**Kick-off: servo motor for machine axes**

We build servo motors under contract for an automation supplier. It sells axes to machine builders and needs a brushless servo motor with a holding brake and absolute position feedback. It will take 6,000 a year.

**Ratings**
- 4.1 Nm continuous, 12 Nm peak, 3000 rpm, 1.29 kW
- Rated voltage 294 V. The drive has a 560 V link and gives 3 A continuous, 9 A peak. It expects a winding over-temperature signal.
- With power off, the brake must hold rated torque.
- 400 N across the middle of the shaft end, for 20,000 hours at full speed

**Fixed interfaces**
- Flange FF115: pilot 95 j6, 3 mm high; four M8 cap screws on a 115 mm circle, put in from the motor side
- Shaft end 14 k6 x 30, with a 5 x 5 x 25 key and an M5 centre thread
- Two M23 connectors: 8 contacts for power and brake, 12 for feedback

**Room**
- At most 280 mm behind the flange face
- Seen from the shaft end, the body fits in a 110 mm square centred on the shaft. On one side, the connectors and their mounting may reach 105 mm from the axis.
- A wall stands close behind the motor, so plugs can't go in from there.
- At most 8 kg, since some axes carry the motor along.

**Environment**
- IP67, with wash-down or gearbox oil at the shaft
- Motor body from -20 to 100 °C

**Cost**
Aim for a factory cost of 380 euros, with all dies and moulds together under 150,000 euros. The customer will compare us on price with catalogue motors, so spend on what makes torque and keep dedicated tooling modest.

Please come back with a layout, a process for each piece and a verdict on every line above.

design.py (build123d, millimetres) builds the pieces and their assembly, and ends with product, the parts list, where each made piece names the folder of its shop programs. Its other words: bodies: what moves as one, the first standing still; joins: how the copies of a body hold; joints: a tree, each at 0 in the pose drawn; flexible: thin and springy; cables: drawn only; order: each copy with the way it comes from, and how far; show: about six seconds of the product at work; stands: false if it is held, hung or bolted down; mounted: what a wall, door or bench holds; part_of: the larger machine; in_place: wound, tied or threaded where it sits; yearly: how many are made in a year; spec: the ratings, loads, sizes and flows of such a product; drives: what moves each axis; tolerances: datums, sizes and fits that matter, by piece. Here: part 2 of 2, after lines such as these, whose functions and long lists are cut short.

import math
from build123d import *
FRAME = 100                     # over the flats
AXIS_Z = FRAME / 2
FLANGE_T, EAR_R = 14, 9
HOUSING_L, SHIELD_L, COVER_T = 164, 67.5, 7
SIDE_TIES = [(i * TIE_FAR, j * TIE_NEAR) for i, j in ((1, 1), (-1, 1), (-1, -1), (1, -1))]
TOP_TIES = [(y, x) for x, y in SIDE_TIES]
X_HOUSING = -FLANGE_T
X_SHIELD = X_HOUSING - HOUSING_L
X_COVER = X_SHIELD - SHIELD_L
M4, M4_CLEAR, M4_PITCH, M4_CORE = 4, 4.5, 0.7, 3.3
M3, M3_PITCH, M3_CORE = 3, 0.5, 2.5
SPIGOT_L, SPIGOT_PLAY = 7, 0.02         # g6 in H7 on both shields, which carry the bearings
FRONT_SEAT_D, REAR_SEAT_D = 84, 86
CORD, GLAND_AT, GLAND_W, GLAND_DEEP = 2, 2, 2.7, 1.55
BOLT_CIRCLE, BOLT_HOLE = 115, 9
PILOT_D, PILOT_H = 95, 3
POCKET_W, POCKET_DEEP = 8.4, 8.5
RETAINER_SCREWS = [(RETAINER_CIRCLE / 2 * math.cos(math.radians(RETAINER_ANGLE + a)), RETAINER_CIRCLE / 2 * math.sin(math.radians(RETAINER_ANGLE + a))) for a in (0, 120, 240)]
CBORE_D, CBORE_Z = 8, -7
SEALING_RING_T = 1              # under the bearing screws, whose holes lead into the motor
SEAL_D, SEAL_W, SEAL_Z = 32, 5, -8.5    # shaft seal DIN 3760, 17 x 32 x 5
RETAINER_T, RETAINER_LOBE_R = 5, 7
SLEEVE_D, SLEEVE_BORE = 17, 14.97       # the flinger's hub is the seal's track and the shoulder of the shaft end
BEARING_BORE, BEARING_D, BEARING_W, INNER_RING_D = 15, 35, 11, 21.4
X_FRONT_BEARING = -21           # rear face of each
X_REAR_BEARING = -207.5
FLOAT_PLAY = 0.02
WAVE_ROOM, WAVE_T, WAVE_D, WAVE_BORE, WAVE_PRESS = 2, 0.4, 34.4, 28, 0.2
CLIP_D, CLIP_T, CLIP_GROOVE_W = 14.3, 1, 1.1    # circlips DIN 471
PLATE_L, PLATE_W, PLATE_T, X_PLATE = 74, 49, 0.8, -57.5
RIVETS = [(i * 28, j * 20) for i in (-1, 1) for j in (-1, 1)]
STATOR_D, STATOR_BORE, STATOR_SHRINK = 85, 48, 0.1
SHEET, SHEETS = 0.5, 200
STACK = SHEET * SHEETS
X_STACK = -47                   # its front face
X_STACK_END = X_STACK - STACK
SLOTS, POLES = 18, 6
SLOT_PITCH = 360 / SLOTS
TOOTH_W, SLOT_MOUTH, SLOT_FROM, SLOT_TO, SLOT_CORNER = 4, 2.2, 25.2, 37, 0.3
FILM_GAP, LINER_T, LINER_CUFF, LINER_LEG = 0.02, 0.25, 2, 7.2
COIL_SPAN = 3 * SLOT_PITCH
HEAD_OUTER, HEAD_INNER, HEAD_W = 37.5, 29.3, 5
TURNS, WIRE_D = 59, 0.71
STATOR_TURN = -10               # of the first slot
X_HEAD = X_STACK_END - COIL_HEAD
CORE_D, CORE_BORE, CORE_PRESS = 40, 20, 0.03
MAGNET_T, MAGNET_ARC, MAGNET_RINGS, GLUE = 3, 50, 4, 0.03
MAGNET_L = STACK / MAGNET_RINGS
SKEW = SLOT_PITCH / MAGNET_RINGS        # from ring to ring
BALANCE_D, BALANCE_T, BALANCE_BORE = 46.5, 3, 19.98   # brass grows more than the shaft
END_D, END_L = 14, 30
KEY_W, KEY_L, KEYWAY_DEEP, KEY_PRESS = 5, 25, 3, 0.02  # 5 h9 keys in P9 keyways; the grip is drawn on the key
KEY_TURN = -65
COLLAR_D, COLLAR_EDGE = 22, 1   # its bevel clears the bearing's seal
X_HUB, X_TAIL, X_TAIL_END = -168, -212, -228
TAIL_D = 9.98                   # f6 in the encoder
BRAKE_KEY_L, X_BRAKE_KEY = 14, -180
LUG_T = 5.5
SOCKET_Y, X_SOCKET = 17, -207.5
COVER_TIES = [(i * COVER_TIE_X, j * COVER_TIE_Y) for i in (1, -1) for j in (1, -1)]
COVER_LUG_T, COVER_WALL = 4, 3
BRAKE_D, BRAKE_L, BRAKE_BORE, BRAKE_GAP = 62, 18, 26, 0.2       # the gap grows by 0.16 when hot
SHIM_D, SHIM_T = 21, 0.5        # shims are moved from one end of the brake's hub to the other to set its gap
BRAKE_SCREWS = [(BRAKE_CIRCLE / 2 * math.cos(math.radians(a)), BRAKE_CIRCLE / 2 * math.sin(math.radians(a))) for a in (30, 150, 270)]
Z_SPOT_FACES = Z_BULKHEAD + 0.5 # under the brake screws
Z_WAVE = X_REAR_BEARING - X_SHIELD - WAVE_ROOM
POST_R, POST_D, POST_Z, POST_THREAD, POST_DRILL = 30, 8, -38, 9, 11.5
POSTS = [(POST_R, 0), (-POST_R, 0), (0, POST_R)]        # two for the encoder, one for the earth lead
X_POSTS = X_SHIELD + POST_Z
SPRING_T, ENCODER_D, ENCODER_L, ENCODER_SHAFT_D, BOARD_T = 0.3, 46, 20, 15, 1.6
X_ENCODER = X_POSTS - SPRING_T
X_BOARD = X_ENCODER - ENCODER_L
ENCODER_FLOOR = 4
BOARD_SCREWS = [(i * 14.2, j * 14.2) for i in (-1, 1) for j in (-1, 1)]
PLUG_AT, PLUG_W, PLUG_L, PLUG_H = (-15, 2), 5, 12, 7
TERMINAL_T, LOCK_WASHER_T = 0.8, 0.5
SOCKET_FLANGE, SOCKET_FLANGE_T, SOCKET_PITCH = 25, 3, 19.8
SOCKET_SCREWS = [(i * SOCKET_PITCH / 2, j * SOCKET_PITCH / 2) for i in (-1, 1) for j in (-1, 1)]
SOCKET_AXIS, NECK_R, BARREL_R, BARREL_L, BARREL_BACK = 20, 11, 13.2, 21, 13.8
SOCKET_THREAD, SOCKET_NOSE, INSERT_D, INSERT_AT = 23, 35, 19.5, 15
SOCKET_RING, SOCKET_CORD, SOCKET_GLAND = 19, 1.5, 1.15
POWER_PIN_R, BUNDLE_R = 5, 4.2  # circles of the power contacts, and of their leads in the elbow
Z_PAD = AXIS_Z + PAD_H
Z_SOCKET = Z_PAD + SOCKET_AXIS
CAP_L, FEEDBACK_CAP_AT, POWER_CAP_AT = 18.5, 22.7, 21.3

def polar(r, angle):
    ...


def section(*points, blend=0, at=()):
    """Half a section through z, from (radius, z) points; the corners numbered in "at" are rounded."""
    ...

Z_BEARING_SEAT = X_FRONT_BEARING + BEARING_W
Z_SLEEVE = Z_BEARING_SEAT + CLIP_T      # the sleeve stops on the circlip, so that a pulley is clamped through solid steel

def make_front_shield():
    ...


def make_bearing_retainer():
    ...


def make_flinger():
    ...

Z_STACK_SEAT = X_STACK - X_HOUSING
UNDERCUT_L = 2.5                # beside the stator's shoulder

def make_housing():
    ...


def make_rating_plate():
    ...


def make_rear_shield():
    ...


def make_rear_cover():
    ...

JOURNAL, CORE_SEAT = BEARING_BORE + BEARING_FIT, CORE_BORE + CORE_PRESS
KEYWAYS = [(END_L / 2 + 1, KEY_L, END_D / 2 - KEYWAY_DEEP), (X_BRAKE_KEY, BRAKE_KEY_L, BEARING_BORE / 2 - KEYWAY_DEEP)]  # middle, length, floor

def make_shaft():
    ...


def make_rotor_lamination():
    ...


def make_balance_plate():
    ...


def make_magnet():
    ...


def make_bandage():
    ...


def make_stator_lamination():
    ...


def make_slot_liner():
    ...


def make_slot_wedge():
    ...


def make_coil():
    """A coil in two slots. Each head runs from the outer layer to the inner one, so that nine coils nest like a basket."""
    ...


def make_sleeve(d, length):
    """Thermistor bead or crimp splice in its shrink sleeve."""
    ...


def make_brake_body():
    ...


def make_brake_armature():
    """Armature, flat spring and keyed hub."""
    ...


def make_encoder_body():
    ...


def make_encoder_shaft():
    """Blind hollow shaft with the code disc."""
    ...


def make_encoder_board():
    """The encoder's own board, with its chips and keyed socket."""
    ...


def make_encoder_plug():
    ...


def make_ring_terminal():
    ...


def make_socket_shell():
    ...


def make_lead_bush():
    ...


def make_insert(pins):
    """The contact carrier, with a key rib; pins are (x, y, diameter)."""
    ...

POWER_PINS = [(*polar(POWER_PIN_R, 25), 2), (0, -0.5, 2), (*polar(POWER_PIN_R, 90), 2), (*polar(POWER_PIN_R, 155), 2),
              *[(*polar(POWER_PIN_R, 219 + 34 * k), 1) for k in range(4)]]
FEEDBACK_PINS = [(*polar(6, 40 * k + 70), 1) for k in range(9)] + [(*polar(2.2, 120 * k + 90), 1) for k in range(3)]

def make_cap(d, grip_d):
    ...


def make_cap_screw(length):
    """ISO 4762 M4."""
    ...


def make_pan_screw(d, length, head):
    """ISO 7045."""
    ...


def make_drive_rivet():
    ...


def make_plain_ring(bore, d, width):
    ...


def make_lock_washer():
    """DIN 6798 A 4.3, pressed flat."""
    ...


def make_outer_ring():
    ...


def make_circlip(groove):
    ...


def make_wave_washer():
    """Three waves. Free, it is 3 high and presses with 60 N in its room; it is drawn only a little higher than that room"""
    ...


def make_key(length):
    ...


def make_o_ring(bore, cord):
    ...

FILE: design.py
def make_shaft_seal():
    """Its back lies on the web; lip and spring face outward, to the water or the gearbox's oil."""
    r, lip = SEAL_D / 2, SLEEVE_D / 2 - 0.1
    with BuildPart() as seal:
        revolve(section((r - 0.4, 0), (r, 0.4), (r, SEAL_W), (r - 1.8, SEAL_W), (r - 1.8, 1.4), (lip + 2.2, 1.4), (lip + 2.2, SEAL_W - 0.5), (lip + 1, SEAL_W - 0.5),
                        (lip, SEAL_W - 1.2), (lip, SEAL_W - 1.6), (lip + 0.7, SEAL_W - 3), (lip + 0.7, 0)))
    return seal.part


def on_axis(x, turn=0, at=(0, 0), back=False):
    """The place of a round piece whose z points to the shaft end (or away from it), turned about the shaft."""
    return Pos(x, 0, AXIS_Z) * Plane.YZ.location * Rot(0, 0, turn) * Pos(*at) * Rot(180 * back, 0, 0)


def coil_turn(phase, k):
    """Where the k-th coil of a phase begins."""
    return STATOR_TURN + 2 * SLOT_PITCH * phase - 120 * k


def head_radius(angle):
    return HEAD_OUTER - (HEAD_OUTER - HEAD_INNER) * angle / COIL_SPAN


SLOT_TURNS = [STATOR_TURN + k * SLOT_PITCH for k in range(SLOTS)]
X_STACK_MIDDLE = X_STACK - STACK / 2
GLAND_MIDDLE = GLAND_AT + GLAND_W / 2
SPIGOT_LANDS = (1, SPIGOT_L - 1)        # before and behind the groove
PTC_D, PTC_L, PTC_ANGLE = 3, 8, 104
STAR_D, STAR_L, STAR_ANGLE = 4.5, 10, 128
PTC_R, STAR_R = head_radius(PTC_ANGLE - coil_turn(2, 0)), head_radius(STAR_ANGLE - coil_turn(0, 2) - 360)
FRONT_RING, REAR_RING = FRONT_SEAT_D - 2 * CORD, REAR_SEAT_D - 2 * CORD

# ---- Wiring ----
POWER_WIRE, SMALL_WIRE, FEEDBACK_CABLE = 1.6, 1.2, 3.4  # 0.75 and 0.25 mm2 in PTFE; twelve screened cores
BEND, LEAD_R = 6, 34.8          # bend radius of the leads, and where they pass the brake
JUMPER_R = (30.2, 33, 35.8)     # of the links of phases U, V and W, on the rear winding head
BUNDLE = [polar(BUNDLE_R, 22.5 + 45 * k) for k in range(len(POWER_PINS))]
AHEAD, BACK, UP, DOWN = (1, 0, 0), (-1, 0, 0), (0, 0, 1), (0, 0, -1)


def about(x, r, angle):
    y, z = polar(r, angle)
    return x, y, AXIS_Z + z


def heading(angle):
    return 0, *polar(1, angle)


def cable(d, colour, *way):
    return {"d": d, "finish": f"{colour} plastic", "through": [["frame", list(point), list(direction)] for point, direction in way]}


def from_contact(k):
    """From contact k of the power socket round the elbow and down through the pad."""
    pin_y, pin_z, _ = POWER_PINS[k]
    y, z = BUNDLE[k]
    x, y, top = X_SOCKET - z, SOCKET_Y + y, Z_SOCKET + z
    return [((X_SOCKET + INSERT_AT, SOCKET_Y + pin_y, Z_SOCKET + pin_z), BACK), ((x + BEND, y, top), BACK), ((x, y, top - BEND), DOWN), ((x, y, Z_PAD - 12), DOWN)]


def through_window(k, angle, x):
    """On from the pad and forward through the window beside the brake, as far as x."""
    start = X_SOCKET - BUNDLE[k][1] + BEND + 2
    return [*from_contact(k), (about(start, LEAD_R, angle), AHEAD), (about(x, LEAD_R, angle), AHEAD)]


def phase_lead(k, colour, window, r, angle):
    return cable(POWER_WIRE, colour, *through_window(k, window, X_SHIELD + 3), (about(X_HEAD, r, angle), AHEAD))


def brake_lead(k, colour, angle):
    x = X_SHIELD - 10
    return cable(SMALL_WIRE, colour, *through_window(k, angle, x), (about(x + LEAD_R - BRAKE_D / 2, BRAKE_D / 2, angle), heading(angle + 180)))


def sleeve_end(r, angle, along, out, d):
    """A point on the end face of a sleeve that lies on the winding head."""
    y, z = polar(along, angle + 90)
    x, y0, z0 = about(X_HEAD - d / 2, r + out, angle)
    return x, y0 + y, z0 + z


def thermistor_lead(k, window, out):
    return cable(SMALL_WIRE, "white", *through_window(k, window, X_SHIELD + 3), (sleeve_end(PTC_R, PTC_ANGLE, -PTC_L / 2, out, PTC_D), heading(PTC_ANGLE + 90)))


def coil_links(phase):
    """From each coil of a phase to the next, and from the last to the star point."""
    r, x = JUMPER_R[phase], X_HEAD - SMALL_WIRE / 2
    spots = [coil_turn(phase, k) + COIL_SPAN * (HEAD_OUTER - r) / (HEAD_OUTER - HEAD_INNER) for k in range(3)]
    links = [[(about(x, r, a), heading(a - 90)) for a in (spot - 6, spot - 40, spot - 80, spot - 116)] for spot in spots[:2]]
    last = [(about(x, r, a), heading(a - 90)) for a in range(round(spots[2]) + 359, STAR_ANGLE + 29, -20)]
    star = (sleeve_end(STAR_R, STAR_ANGLE, STAR_L / 2, 1.3 * (phase - 1), STAR_D), heading(STAR_ANGLE - 90))
    return [cable(SMALL_WIRE, "#b5651d", *way) for way in (*links, [*last, star])]


def feedback_cable():
    bend, x, low = 11, X_BOARD - BOARD_T - PLUG_H + 2, AXIS_Z + 28
    return cable(FEEDBACK_CABLE, "grey", ((X_SOCKET + INSERT_AT, -SOCKET_Y, Z_SOCKET + 1), BACK), ((X_SOCKET + bend - 1, -SOCKET_Y, Z_SOCKET + 1), BACK),
                 ((X_SOCKET - 1, -SOCKET_Y, Z_SOCKET + 1 - bend), DOWN),
                 ((X_SOCKET - 1, -SOCKET_Y, low + bend), DOWN), ((X_SOCKET - 1 - bend, -SOCKET_Y, low), BACK), ((x + bend, PLUG_AT[0], low), BACK),
                 ((x, PLUG_AT[0], low - bend), DOWN), ((x, PLUG_AT[0], AXIS_Z + PLUG_AT[1] + PLUG_L / 2), DOWN))


def copies(name, first, last):
    return [f"{name}-{k}" for k in range(first, last + 1)]


def put(names, way, travel):
    return {"put": [names] if isinstance(names, str) else names, "from": list(way), "travel": travel}


def thread(male, d, pitch, start, end):
    return {"male": male, "d": d, "pitch": pitch, "from": list(start), "to": list(end)}


STATOR_SHEETS, ROTOR_SHEETS = copies("Stator lamination", 1, SHEETS), copies("Rotor lamination", 1, SHEETS)
LINERS, WEDGES, MAGNETS = copies("Slot liner", 1, SLOTS), copies("Slot wedge", 1, SLOTS), copies("Rotor magnet", 1, POLES * MAGNET_RINGS)
MAGNET_TURNS = [pole * 360 / POLES + (k - (MAGNET_RINGS - 1) / 2) * SKEW for k in range(MAGNET_RINGS) for pole in range(POLES)]
COILS = {f"Stator coil {name}-{k + 1}": round((coil_turn(phase, k) - STATOR_TURN) / SLOT_PITCH) % SLOTS
         for phase, name in enumerate("UVW") for k in range(3)}  # each with its first slot
COIL_SIDES = [(name, (slot + step) % SLOTS) for name, slot in COILS.items() for step in (0, 3)]

if __name__ == "__main__":
    stator_sheet, rotor_sheet, liner, wedge, coil, magnet = make_stator_lamination(), make_rotor_lamination(), make_slot_liner(), make_slot_wedge(), make_coil(), make_magnet()
    balance_plate, shell, bush, rivet = make_balance_plate(), make_socket_shell(), make_lead_bush(), make_drive_rivet()
    pan_screw, board_screw = make_pan_screw(M3, 8, 5.6), make_pan_screw(2, 5, 4)
    screw_8, screw_12, screw_16, screw_20 = (make_cap_screw(length) for length in (8, 12, 16, 20))
    inner_ring, outer_ring, circlip = make_plain_ring(BEARING_BORE, INNER_RING_D, BEARING_W), make_outer_ring(), make_circlip(CLIP_D)
    shim, sealing_ring = make_plain_ring(BEARING_BORE + 0.1, SHIM_D, SHIM_T), make_plain_ring(4.2, 7.9, SEALING_RING_T)
    rear_ring, socket_ring = make_o_ring(REAR_RING, CORD), make_o_ring(SOCKET_RING, SOCKET_CORD)
    near, far = Pos(X_SOCKET, -SOCKET_Y, Z_PAD), Pos(X_SOCKET, SOCKET_Y, Z_PAD)
    mouth = Pos(0, 0, SOCKET_AXIS) * Plane.YZ.location
    assembly = Compound(children=[
        on_axis(X_HOUSING) * make_housing(),  # Housing-1
        on_axis(0) * make_front_shield(),  # Front shield-1
        on_axis(X_SHIELD) * make_rear_shield(),  # Rear shield-1
        on_axis(X_COVER) * make_rear_cover(),  # Rear cover-1
        *[on_axis(-POCKET_DEEP, at=p) * screw_16 for p in SIDE_TIES + TOP_TIES],  # Housing screw, thread lock
        *[on_axis(X_SHIELD - LUG_T, at=p, back=True) * screw_16 for p in SIDE_TIES],  # Housing screw, thread lock
        *[on_axis(X_COVER - COVER_LUG_T, at=p, back=True) * screw_12 for p in COVER_TIES],  # Cover screw, thread lock
        on_axis(X_HOUSING - GLAND_MIDDLE) * make_o_ring(FRONT_RING, CORD),  # Front O-ring-1
        *[on_axis(x + GLAND_MIDDLE) * rear_ring for x in (X_SHIELD, X_COVER)],  # Rear O-ring
        Pos(X_PLATE, 0, FRAME) * make_rating_plate(),  # Rating plate-1
        *[Pos(X_PLATE + x, y, FRAME + PLATE_T) * rivet for x, y in RIVETS],  # Drive rivet
        *[on_axis(X_STACK - (k + 1) * SHEET, STATOR_TURN) * stator_sheet for k in range(SHEETS)],  # Stator lamination
        *[on_axis(X_STACK_END - LINER_CUFF, turn) * liner for turn in SLOT_TURNS],  # Slot liner
        *[on_axis(X_STACK_MIDDLE, turn, (SLOT_FROM + FILM_GAP, 0)) * Rot(0, 90, 0) * wedge for turn in SLOT_TURNS],  # Slot wedge
        *[on_axis(X_STACK_MIDDLE, coil_turn(0, k)) * coil for k in range(3)],  # Stator coil U
        *[on_axis(X_STACK_MIDDLE, coil_turn(1, k)) * coil for k in range(3)],  # Stator coil V
        *[on_axis(X_STACK_MIDDLE, coil_turn(2, k)) * coil for k in range(3)],  # Stator coil W
        on_axis(X_HEAD - PTC_D / 2, PTC_ANGLE, (PTC_R, 0)) * make_sleeve(PTC_D, PTC_L),  # Thermistor-1
        on_axis(X_HEAD - STAR_D / 2, STAR_ANGLE, (STAR_R, 0)) * make_sleeve(STAR_D, STAR_L),  # Star splice-1
        on_axis(0, KEY_TURN) * make_shaft(),  # Shaft-1
        on_axis(KEYWAYS[0][0], KEY_TURN, (KEYWAYS[0][2], 0)) * make_key(KEY_L),  # Output key-1
        on_axis(KEYWAYS[1][0], KEY_TURN, (KEYWAYS[1][2], 0)) * make_key(BRAKE_KEY_L),  # Brake key-1
        *[on_axis(x) * balance_plate for x in (X_STACK, X_STACK_END - BALANCE_T)],  # Balance plate
        *[on_axis(X_STACK - (k + 1) * SHEET) * rotor_sheet for k in range(SHEETS)],  # Rotor lamination
        *[on_axis(X_STACK - (k // POLES + 1) * MAGNET_L, turn - MAGNET_ARC / 2) * magnet for k, turn in enumerate(MAGNET_TURNS)],  # Rotor magnet
        on_axis(X_STACK_END) * make_bandage(),  # Rotor bandage-1
        on_axis(X_FRONT_BEARING) * inner_ring,  # Front bearing inner ring-1
        on_axis(X_FRONT_BEARING) * outer_ring,  # Front bearing outer ring-1
        *[on_axis(x) * circlip for x in (Z_BEARING_SEAT, X_REAR_BEARING - CLIP_T)],  # Circlip
        on_axis(X_FRONT_BEARING - RETAINER_T) * make_bearing_retainer(),  # Bearing retainer-1
        *[on_axis(CBORE_Z, at=p) * sealing_ring for p in RETAINER_SCREWS],  # Sealing ring
        *[on_axis(CBORE_Z + SEALING_RING_T, at=p) * screw_20 for p in RETAINER_SCREWS],  # Retainer screw, thread lock
        on_axis(SEAL_Z) * make_shaft_seal(),  # Shaft seal-1
        on_axis(0) * make_flinger(),  # Flinger-1
        on_axis(X_SHIELD) * make_brake_body(),  # Brake body-1
        on_axis(X_SHIELD, KEY_TURN) * make_brake_armature(),  # Brake armature-1
        *[on_axis(x) * shim for x in (X_HUB - SHIM_T, X_REAR_BEARING + BEARING_W)],  # Brake shim
        *[on_axis(X_SHIELD + Z_SPOT_FACES, at=p, back=True) * screw_12 for p in BRAKE_SCREWS],  # Brake screw, thread lock
        on_axis(X_REAR_BEARING) * inner_ring,  # Rear bearing inner ring-1
        on_axis(X_REAR_BEARING) * outer_ring,  # Rear bearing outer ring-1
        on_axis(X_REAR_BEARING - WAVE_ROOM) * make_wave_washer(),  # Wave spring washer-1
        on_axis(X_ENCODER) * make_encoder_body(),  # Encoder body-1
        on_axis(X_ENCODER) * make_encoder_shaft(),  # Encoder shaft-1
        on_axis(X_BOARD) * make_encoder_board(),  # Encoder board-1
        *[on_axis(X_BOARD - BOARD_T, at=p, back=True) * board_screw for p in BOARD_SCREWS],  # Encoder board screw
        on_axis(X_BOARD - BOARD_T, at=PLUG_AT) * make_encoder_plug(),  # Encoder plug-1
        on_axis(X_TAIL_END - ENCODER_FLOOR, back=True) * screw_12,  # Encoder centre screw, thread lock-1
        *[on_axis(X_ENCODER, at=p, back=True) * screw_8 for p in POSTS[:2]],  # Spring plate screw, thread lock
        on_axis(X_POSTS, at=POSTS[2]) * make_ring_terminal(),  # Earth terminal-1
        on_axis(X_POSTS - TERMINAL_T, at=POSTS[2]) * make_lock_washer(),  # Earth lock washer-1
        on_axis(X_POSTS - TERMINAL_T - LOCK_WASHER_T, at=POSTS[2], back=True) * screw_8,  # Earth screw-1
        near * shell,  # Feedback socket-1
        far * shell,  # Power socket-1
        near * mouth * Pos(0, 0, INSERT_AT) * make_insert(FEEDBACK_PINS),  # Feedback contacts-1
        far * mouth * Pos(0, 0, INSERT_AT) * make_insert(POWER_PINS),  # Power contacts-1
        near * mouth * Pos(0, 0, FEEDBACK_CAP_AT) * Rot(0, 0, -45) * make_cap(25.5, 28.5),  # Feedback cap-1
        far * mouth * Pos(0, 0, POWER_CAP_AT) * Rot(0, 0, -15) * make_cap(26, 30),  # Power cap-1
        *[place * bush for place in (near, far)],  # Lead bush
        *[place * Pos(0, 0, SOCKET_GLAND / 2) * socket_ring for place in (near, far)],  # Socket O-ring
        *[place * Pos(x, y, SOCKET_FLANGE_T) * pan_screw for place in (near, far) for x, y in SOCKET_SCREWS],  # Socket screw, thread lock
    ])

# Three coils in series give 2.5 ohm a phase cold, and 1.5 N m an ampere and 92 V per 1000 rpm with the magnets at 100 C.
WIRE = {"bought": f"enamelled copper winding wire {WIRE_D} mm, grade 2, class H: {TURNS} turns wound in place, heads wrapped in glass tape, impregnated",
        "material": "copper", "finish": "copper", "grams": 72}
BRAKE = "permanent-magnet holding brake 24 V 12 W, 5 N m, with varistor"
ENCODER = "optical absolute encoder 5 V, sine and cosine, blind hollow shaft 10, with spring plate"
POWER_SOCKET, FEEDBACK_SOCKET = "angled socket M23 x 1, 8 contacts, 630 V 20 A, IP67", "angled socket M23 x 1, 12 contacts, 160 V 7 A, IP67"
SOCKET_THREADS = [thread(True, SOCKET_THREAD, 1, (SOCKET_NOSE, 0, SOCKET_AXIS), (BARREL_L, 0, SOCKET_AXIS))]
CAP_THREADS = [thread(False, SOCKET_THREAD, 1, (0, 0, 0), (0, 0, CAP_L - 3))]

product = {
    "name": "Brushless servo motor with holding brake, 4.1 N m, 3000 rpm",
    "yearly": 6000,
    "pieces": {
        # The motor is masked and painted as a whole, screw heads too; the paint is listed with each piece
        "Housing": {"folder": "housing", "material": "aluminium 6063-T6", "finish": "black paint"},
        "Front shield": {"folder": "front_shield", "material": "aluminium A380", "finish": "aluminium"},  # its face is bare and its rim painted black
        "Rear shield": {"folder": "rear_shield", "material": "aluminium A356", "finish": "black paint"},
        "Rear cover": {"folder": "rear_cover", "material": "aluminium A380", "finish": "black paint"},
        "Rating plate": {"folder": "rating_plate", "material": "aluminium 5052-H32", "finish": "aluminium"},
        "Shaft": {"folder": "shaft", "material": "steel C45", "finish": "steel"},
        "Stator lamination": {"folder": "stator_lamination", "material": "electrical steel M400-50A", "finish": "steel"},
        "Rotor lamination": {"folder": "rotor_lamination", "material": "electrical steel M400-50A", "finish": "steel"},
        "Slot liner": {"folder": "slot_liner", "material": "aramid paper", "finish": "white plastic"},
        "Slot wedge": {"folder": "slot_wedge", "material": "aramid paper", "finish": "white plastic"},
        "Balance plate": {"folder": "balance_plate", "material": "brass C360", "finish": "brass"},
        "Bearing retainer": {"folder": "bearing_retainer", "material": "structural steel S355", "finish": "zinc steel"},
        "Flinger": {"folder": "flinger", "material": "stainless steel 420", "finish": "stainless steel"},
        "Stator coil U": WIRE, "Stator coil V": WIRE, "Stator coil W": WIRE,
        "Rotor magnet": {"bought": "sintered NdFeB arc magnet N38SH, R20 x R23 x 50 deg x 25, nickel plated", "material": "NdFeB", "finish": "nickel", "grams": 10.4},
        "Rotor bandage": {"bought": "glass-fibre banding tape in epoxy, wound in place", "material": "glass", "finish": "#c9c08f plastic", "grams": 11},
        "Thermistor": {"bought": "PTC thermistor 150 C, DIN 44081", "finish": "black plastic", "grams": 0.15},
        "Star splice": {"bought": "insulated crimp splice for magnet wire, 1.5 mm2", "finish": "blue plastic", "grams": 0.6},
        # Both bearings are ordered as 6202-2RS C3, since the fit on the shaft takes up a normal clearance; listed by their size
        "Front bearing inner ring": {"bought": "BEARING 6202"}, "Front bearing outer ring": {"bought": "BEARING 6202"},
        "Rear bearing inner ring": {"bought": "BEARING 6202"}, "Rear bearing outer ring": {"bought": "BEARING 6202"},
        "Brake shim": {"bought": "shim rings DIN 988 15 x 21, a pack of five 0.1", "material": "steel", "finish": "steel", "grams": 0.7},
        "Sealing ring": {"bought": "sealing ring DIN 7603 A 4 x 8 x 1, soft aluminium", "material": "aluminium", "finish": "aluminium", "grams": 0.1},
        "Earth lock washer": {"bought": "serrated lock washer DIN 6798 A 4.3", "material": "spring steel", "finish": "zinc steel", "grams": 0.1},
        "Circlip": {"bought": "circlip DIN 471 15 x 1", "material": "spring steel", "finish": "blackened steel", "grams": 0.7, "flexible": True},
        "Wave spring washer": {"bought": "wave spring washer for a 35 mm bearing, 28 x 34.4 x 0.4, 3 high", "material": "spring steel", "finish": "blackened steel",
                               "grams": 1, "flexible": True},
        "Output key": {"bought": "parallel key DIN 6885 A 5 x 5 x 25", "material": "steel C45", "finish": "steel", "grams": 4.7},
        "Brake key": {"bought": "parallel key DIN 6885 A 5 x 5 x 14", "material": "steel C45", "finish": "steel", "grams": 2.5},
        "Shaft seal": {"bought": "radial shaft seal DIN 3760 A 17 x 32 x 5, FKM, stainless spring", "material": "rubber FKM", "finish": "black rubber", "grams": 5},
        "Front O-ring": {"bought": "ORING 80x2", "material": "rubber FKM"},
        "Rear O-ring": {"bought": "ORING 82x2", "material": "rubber FKM"},
        "Socket O-ring": {"bought": "ORING 19x1.5", "material": "rubber FKM"},
        "Brake body": {"bought": BRAKE, "material": "steel", "finish": "zinc steel", "grams": 280,
                       "threads": [thread(False, M4, M4_PITCH, (x, y, -BRAKE_L), (x, y, 9 - BRAKE_L)) for x, y in BRAKE_SCREWS]},
        "Brake armature": {"bought": BRAKE, "material": "steel", "finish": "blackened steel", "grams": 112},
        "Encoder body": {"bought": ENCODER, "material": "aluminium", "finish": "aluminium", "grams": 48,
                         "threads": [thread(False, 2, 0.4, (x, y, -ENCODER_L), (x, y, 5 - ENCODER_L)) for x, y in BOARD_SCREWS]},
        "Encoder shaft": {"bought": ENCODER, "material": "stainless steel", "finish": "steel", "grams": 20},
        "Encoder board": {"bought": "sensor and memory board 5 V, supplied with the encoder", "material": "FR4", "finish": "green plastic", "grams": 6},
        "Encoder plug": {"bought": "keyed crimp plug, 12 contacts", "finish": "white plastic", "grams": 1},
        "Earth terminal": {"bought": "crimp ring terminal M4, 0.5 to 1.5 mm2, tinned", "material": "copper", "finish": "tin", "grams": 0.8},
        "Power socket": {"bought": POWER_SOCKET, "material": "zinc", "finish": "black paint", "grams": 70, "threads": SOCKET_THREADS},
        "Power contacts": {"bought": POWER_SOCKET, "material": "PA6-GF30 V0", "finish": "#a8281e plastic", "grams": 8},
        "Feedback socket": {"bought": FEEDBACK_SOCKET, "material": "zinc", "finish": "black paint", "grams": 70, "threads": SOCKET_THREADS},
        "Feedback contacts": {"bought": FEEDBACK_SOCKET, "material": "PBT-GF30 V0", "finish": "#8a8040 plastic", "grams": 6},
        "Lead bush": {"bought": "polyamide cable bush for a 16 mm hole", "material": "PA6", "finish": "black plastic", "grams": 0.7},
        "Power cap": {"bought": "screw-on dust cap for an M23 power socket", "material": "HDPE", "finish": "black plastic", "grams": 4, "threads": CAP_THREADS},
        "Feedback cap": {"bought": "screw-on dust cap for an M23 signal socket", "material": "HDPE", "finish": "black plastic", "grams": 3, "threads": CAP_THREADS},
        "Housing screw, thread lock": {"bought": "ISO4762 M4x16", "finish": "black paint"},
        "Cover screw, thread lock": {"bought": "ISO4762 M4x12", "finish": "black paint"},
        "Retainer screw, thread lock": {"bought": "ISO4762 M4x20", "finish": "zinc steel"},
        "Brake screw, thread lock": {"bought": "ISO4762 M4x12"},
        "Encoder centre screw, thread lock": {"bought": "ISO4762 M4x12"},
        "Encoder board screw": {"bought": "ISO7045 M2x5"},
        "Spring plate screw, thread lock": {"bought": "ISO4762 M4x8"},
        "Earth screw": {"bought": "ISO4762 M4x8"},
        "Socket screw, thread lock": {"bought": "ISO7045 M3x8", "finish": "zinc steel"},
        "Drive rivet": {"bought": "round-head grooved drive rivet ISO 8746 2 x 4", "material": "stainless steel", "finish": "stainless steel", "grams": 0.2},
    },
    "bodies": {
        "frame": ["Housing-1"],
        "rotor": ["Shaft-1", "Output key-1", "Brake key-1", "Balance plate-1", "Balance plate-2", *ROTOR_SHEETS, *MAGNETS, "Rotor bandage-1", "Flinger-1",
                  "Circlip-1", "Circlip-2", "Brake shim-1", "Brake shim-2",
                  "Front bearing inner ring-1", "Rear bearing inner ring-1", "Brake armature-1", "Encoder shaft-1", "Encoder centre screw, thread lock-1"],
    },
    "joins": [
        *[[sheet, "Housing-1", "press"] for sheet in STATOR_SHEETS[round(UNDERCUT_L / SHEET):]],
        *[[a, b, "weld"] for a, b in zip(STATOR_SHEETS, STATOR_SHEETS[1:])],  # six TIG seams along the stack
        # The impregnating resin bonds liners, coils, wedges and what lies on the winding head
        *[[LINERS[slot], name, "glue"] for name, slot in COIL_SIDES],
        *[[WEDGES[slot], name, "glue"] for name, slot in COIL_SIDES],
        *[[liner_name, STATOR_SHEETS[SHEETS // 2], "glue"] for liner_name in LINERS],  # to every sheet; one is named
        ["Thermistor-1", "Stator coil W-1", "glue"], ["Star splice-1", "Stator coil U-3", "glue"],
        *[[name, "Shaft-1", "press"] for name in (*ROTOR_SHEETS, "Balance plate-1", "Balance plate-2", "Flinger-1", "Front bearing inner ring-1",
                                                  "Rear bearing inner ring-1", "Output key-1", "Brake key-1")],
        # Each magnet is glued to all sheets under it; one is named
        *[[name, ROTOR_SHEETS[(2 * (k // POLES) + 1) * SHEETS // (2 * MAGNET_RINGS)], "glue"] for k, name in enumerate(MAGNETS)],
        *[["Rotor bandage-1", name, "glue"] for name in MAGNETS],
        ["Circlip-1", "Shaft-1", "snap"], ["Circlip-2", "Shaft-1", "snap"],
        ["Shaft seal-1", "Front shield-1", "press"],  # its rubber skin is 0.2 over the bore; drawn as fitted
        ["Encoder plug-1", "Encoder board-1", "press"],  # held by its contacts and a friction latch
        *[[name, "Housing-1", "press"] for name in copies("Drive rivet", 1, 4)],  # their flutes grip; drawn smooth
    ],
    "joints": [{"name": "shaft", "type": "hinge", "on": "frame", "moves": "rotor", "at": [0, 0, AXIS_Z], "axis": [1, 0, 0]}],
    # All nine coils drive all 24 magnets, which are magnetised in place, north and south by turns; one of each is named
    "drives": [{"joint": "shaft", "by": ["Stator coil U-1", "Rotor magnet-7"], "rated": 4.1, "peak": 12, "speed": 18000, "brake": True}],
    # Supply, all from the drive in its cabinet, which also holds the fuses, the current limit and the stop circuit:
    #   three phases, 294 V, 2.7 A lasting and 8 A peak: power socket, leads U, V and W, three coils each, star splice
    #   earth: power socket, green and yellow lead, ring terminal on its own post in the rear shield
    #   brake output, 24 V, 0.5 A: power socket, red and blue leads; without power the brake holds
    #   thermistor input, 2.5 V: power socket, two white leads
    #   encoder supply, 5 V, 0.15 A, with its signals: feedback socket, screened cable, keyed plug on the encoder's board
    "cables": [
        phase_lead(0, "black", 52, HEAD_INNER + 0.5, 50), phase_lead(2, "brown", 58, head_radius(28), 58), phase_lead(3, "grey", 64, HEAD_OUTER + 0.2, 68),
        *coil_links(0), *coil_links(1), *coil_links(2),
        cable(POWER_WIRE, "#9bc020", *from_contact(1), ((X_POSTS - 1.7, 11, AXIS_Z + POST_R), (0, -1, 0))),
        brake_lead(7, "red", 44), brake_lead(6, "blue", 47.5),
        thermistor_lead(5, 70, -0.65), thermistor_lead(4, 74, 0.65),
        feedback_cable(),
    ],
    "order": [
        {"group": "stator", "steps": [
            {"put": STATOR_SHEETS[:1]},
            *[put(sheet, BACK, 1) for sheet in STATOR_SHEETS[1:]],
            put(LINERS, BACK, 110),
            {"put": list(COILS), "in_place": "wound"},
            put(WEDGES, AHEAD, 125),
            put(["Thermistor-1", "Star splice-1"], BACK, 10)]},
        {"group": "housing", "steps": [{"put": ["Housing-1"]}, put("@stator", BACK, 155)]},  # the stator's leads are laced to its winding head
        {"group": "core", "steps": [{"put": ROTOR_SHEETS[:1]}, *[put(sheet, BACK, 1) for sheet in ROTOR_SHEETS[1:]]]},
        {"group": "front", "steps": [{"put": ["Front shield-1"]}, put("Shaft seal-1", AHEAD, 15), put("Front O-ring-1", BACK, 10)]},
        {"group": "rear", "steps": [{"put": ["Rear shield-1"]}, put("Rear O-ring-1", AHEAD, 10), put("Wave spring washer-1", AHEAD, 45)]},
        {"group": "cover", "steps": [{"put": ["Rear cover-1"]}, put("Rear O-ring-2", AHEAD, 10)]},
        # The encoder is delivered with its board screwed on
        {"group": "encoder", "steps": [{"put": ["Encoder body-1", "Encoder shaft-1"]}, put("Encoder board-1", BACK, 5), put(copies("Encoder board screw", 1, 4), BACK, 10)]},
        # The motor is built up on its shaft, which stands on one end on the anvil for each press fit, so that no force passes through a bearing's balls
        {"put": ["Shaft-1"]},
        *[put(name, BACK, 190) for name in ("Balance plate-1", "@core", "Balance plate-2")],  # shrunk on at 300 C, the core still clamped in its pack
        *[put(name, heading(turn), 10) for name, turn in zip(MAGNETS, MAGNET_TURNS)],
        {"put": ["Rotor bandage-1"], "in_place": "wound"},
        # On its bare rear end
        put("Bearing retainer-1", AHEAD, 60),
        put(["Front bearing inner ring-1", "Front bearing outer ring-1"], AHEAD, 55),
        put("Circlip-1", AHEAD, 45),
        put("@front", AHEAD, 55),
        put(copies("Sealing ring", 1, 3), AHEAD, 15),
        put(copies("Retainer screw, thread lock", 1, 3), AHEAD, 30),  # 1.8 N m
        put("Flinger-1", AHEAD, 42),  # its sleeve is greased for the seal's lip
        # On its output end, which stands clear of the flange; the brake is wider than the stator's bore, so it and the rear bearing follow the housing
        put("@housing", BACK, 220),  # lowered on guides, since the magnets pull it aside
        put(copies("Housing screw, thread lock", 1, 8), AHEAD, 30),
        put("Brake shim-1", BACK, 65),  # chosen by a depth gauge, from the housing's rear face to the shaft's shoulder, with the shaft pushed toward its output end
        {"put": ["Brake key-1"], "path": [[0, *polar(10, KEY_TURN)], [-30, 0, 0]]},
        put(["Brake body-1", "Brake armature-1"], BACK, 65),
        put("Brake shim-2", BACK, 35),  # the rest of the ten shims
        put(["Rear bearing inner ring-1", "Rear bearing outer ring-1"], BACK, 35),
        put("Circlip-2", BACK, 25),
        put("@rear", BACK, 60),  # the leads are drawn through its window and pad as it goes on
        put(copies("Housing screw, thread lock", 9, 12), BACK, 80),
        put(copies("Brake screw, thread lock", 1, 3), BACK, 60),
        put(copies("Lead bush", 1, 2), UP, 15),
        put(copies("Socket O-ring", 1, 2), UP, 5),
        put(["Power socket-1", "Power contacts-1"], UP, 10),
        put(["Feedback socket-1", "Feedback contacts-1"], UP, 10),
        put(copies("Socket screw, thread lock", 1, 8), UP, 40),
        put("Earth terminal-1", BACK, 35),
        put("Earth lock washer-1", BACK, 35),
        put("Earth screw-1", BACK, 40),
        put("@encoder", BACK, 35),
        put(["Encoder centre screw, thread lock-1", *copies("Spring plate screw, thread lock", 1, 2)], BACK, 40),  # with the rotor held at zero by direct current
        put("Encoder plug-1", BACK, 10),
        put("@cover", BACK, 15),
        put(copies("Cover screw, thread lock", 1, 4), BACK, 20),
        put("Output key-1", heading(KEY_TURN), 10),
        put("Rating plate-1", UP, 5),
        put(copies("Drive rivet", 1, 4), UP, 10),
        put(["Power cap-1", "Feedback cap-1"], AHEAD, 20),
    ],
    "show": [{"move": {"shaft": 180}, "seconds": 1}, {"move": {"shaft": -90}, "seconds": 1}, {"move": {"shaft": 360}, "seconds": 1.2},
             {"move": {"shaft": 1440}, "seconds": 3, "steady": True}],
    "tolerances": {
        "Front shield": {"general": "ISO 2768-mK", "datums": [[0, PILOT_D / 2 + 1, 0], [PILOT_D / 2, 0, 1]], "features": [
            {"at": [PILOT_D / 2, 0, 1], "size": [-0.009, 0.013]},  # j6
            {"at": [BEARING_D / 2, 0, Z_BEARING_SEAT - 4], "size": "H7", "position": 0.02, "ra": 0.8},
            *[{"at": [(FRONT_SEAT_D - SPIGOT_PLAY) / 2, 0, -FLANGE_T - z], "size": "js6"} for z in SPIGOT_LANDS],
            {"at": [SEAL_D / 2, 0, SEAL_Z + 2], "size": "H8"}]},
        "Housing": {"general": "ISO 2768-mK", "datums": [[0, FRAME / 2 - 2, 0], [FRONT_SEAT_D / 2, 0, -SPIGOT_L]], "features": [
            {"at": [FRONT_SEAT_D / 2, 0, -SPIGOT_L], "size": "H7"},
            {"at": [STATOR_D / 2, 0, Z_STACK_SEAT - STACK / 2], "size": [-0.035, 0], "position": 0.04},  # M7
            {"at": [REAR_SEAT_D / 2, 0, SPIGOT_L - HOUSING_L], "size": "H7", "position": 0.04}]},
        "Rear shield": {"general": "ISO 2768-mK", "datums": [[0, FRAME / 2 - 2, 0], [(REAR_SEAT_D - SPIGOT_PLAY) / 2, 0, 1]], "features": [
            *[{"at": [(REAR_SEAT_D - SPIGOT_PLAY) / 2, 0, z], "size": "js6"} for z in SPIGOT_LANDS],
            {"at": [(BEARING_D + FLOAT_PLAY) / 2, 0, Z_WAVE + 6], "size": "JS7", "position": 0.02, "ra": 0.8}]},
        "Stator lamination": {"features": [{"at": [*polar((STATOR_D + STATOR_SHRINK) / 2, 0), SHEET / 2], "size": [0, 0.022]}]},
        "Rotor lamination": {"features": [{"at": [CORE_BORE / 2, 0, SHEET / 2], "size": "JS7"}]},
        "Balance plate": {"features": [{"at": [BALANCE_BORE / 2, 0, BALANCE_T / 2], "size": "JS7"}]},
        "Flinger": {"features": [{"at": [SLEEVE_BORE / 2, 0, Z_SLEEVE / 2], "size": "JS6"}, {"at": [SLEEVE_D / 2, 0, SEAL_Z + 2], "size": "h8", "ra": 0.4}]},
        "Shaft": {"general": "ISO 2768-mK", "datums": [[COLLAR_D / 2 - 2, 0, X_FRONT_BEARING], [JOURNAL / 2, 0, X_FRONT_BEARING + 5]], "features": [
            {"at": [-END_D / 2, 0, END_L / 2], "size": [0, 0.012], "position": 0.02, "ra": 0.8},  # k6
            {"at": [CORE_SEAT / 2, 0, X_STACK_MIDDLE], "size": "js5"},
            {"at": [JOURNAL / 2, 0, X_FRONT_BEARING + 5], "size": "js5", "ra": 0.4},
            {"at": [JOURNAL / 2, 0, X_REAR_BEARING + 5], "size": "js5", "position": 0.02, "ra": 0.4},
            {"at": [TAIL_D / 2, 0, X_TAIL_END + 5], "size": "js6", "position": 0.02}]},
    },
    "stands": False,
    "mounted": ["Front shield-1"],
    "part_of": "machine or robot axis",
    "spec": {"grams": 6864, "size": [END_L - X_COVER + COVER_LUG_T + 4, FRAME, 143], "volts": 294, "watts": 1290, "ip": 67, "rpm": 3000, "celsius": [-20, 100],
             "mates": [["Front shield-1", f"PCD {BOLT_CIRCLE}"]],
             "loads": [{"joint": "shaft", "newton_metres": 12}, {"on": "Shaft-1", "newtons": 400, "way": [0, 0, -1], "at": [END_L / 2, 0, AXIS_Z]}]},
}
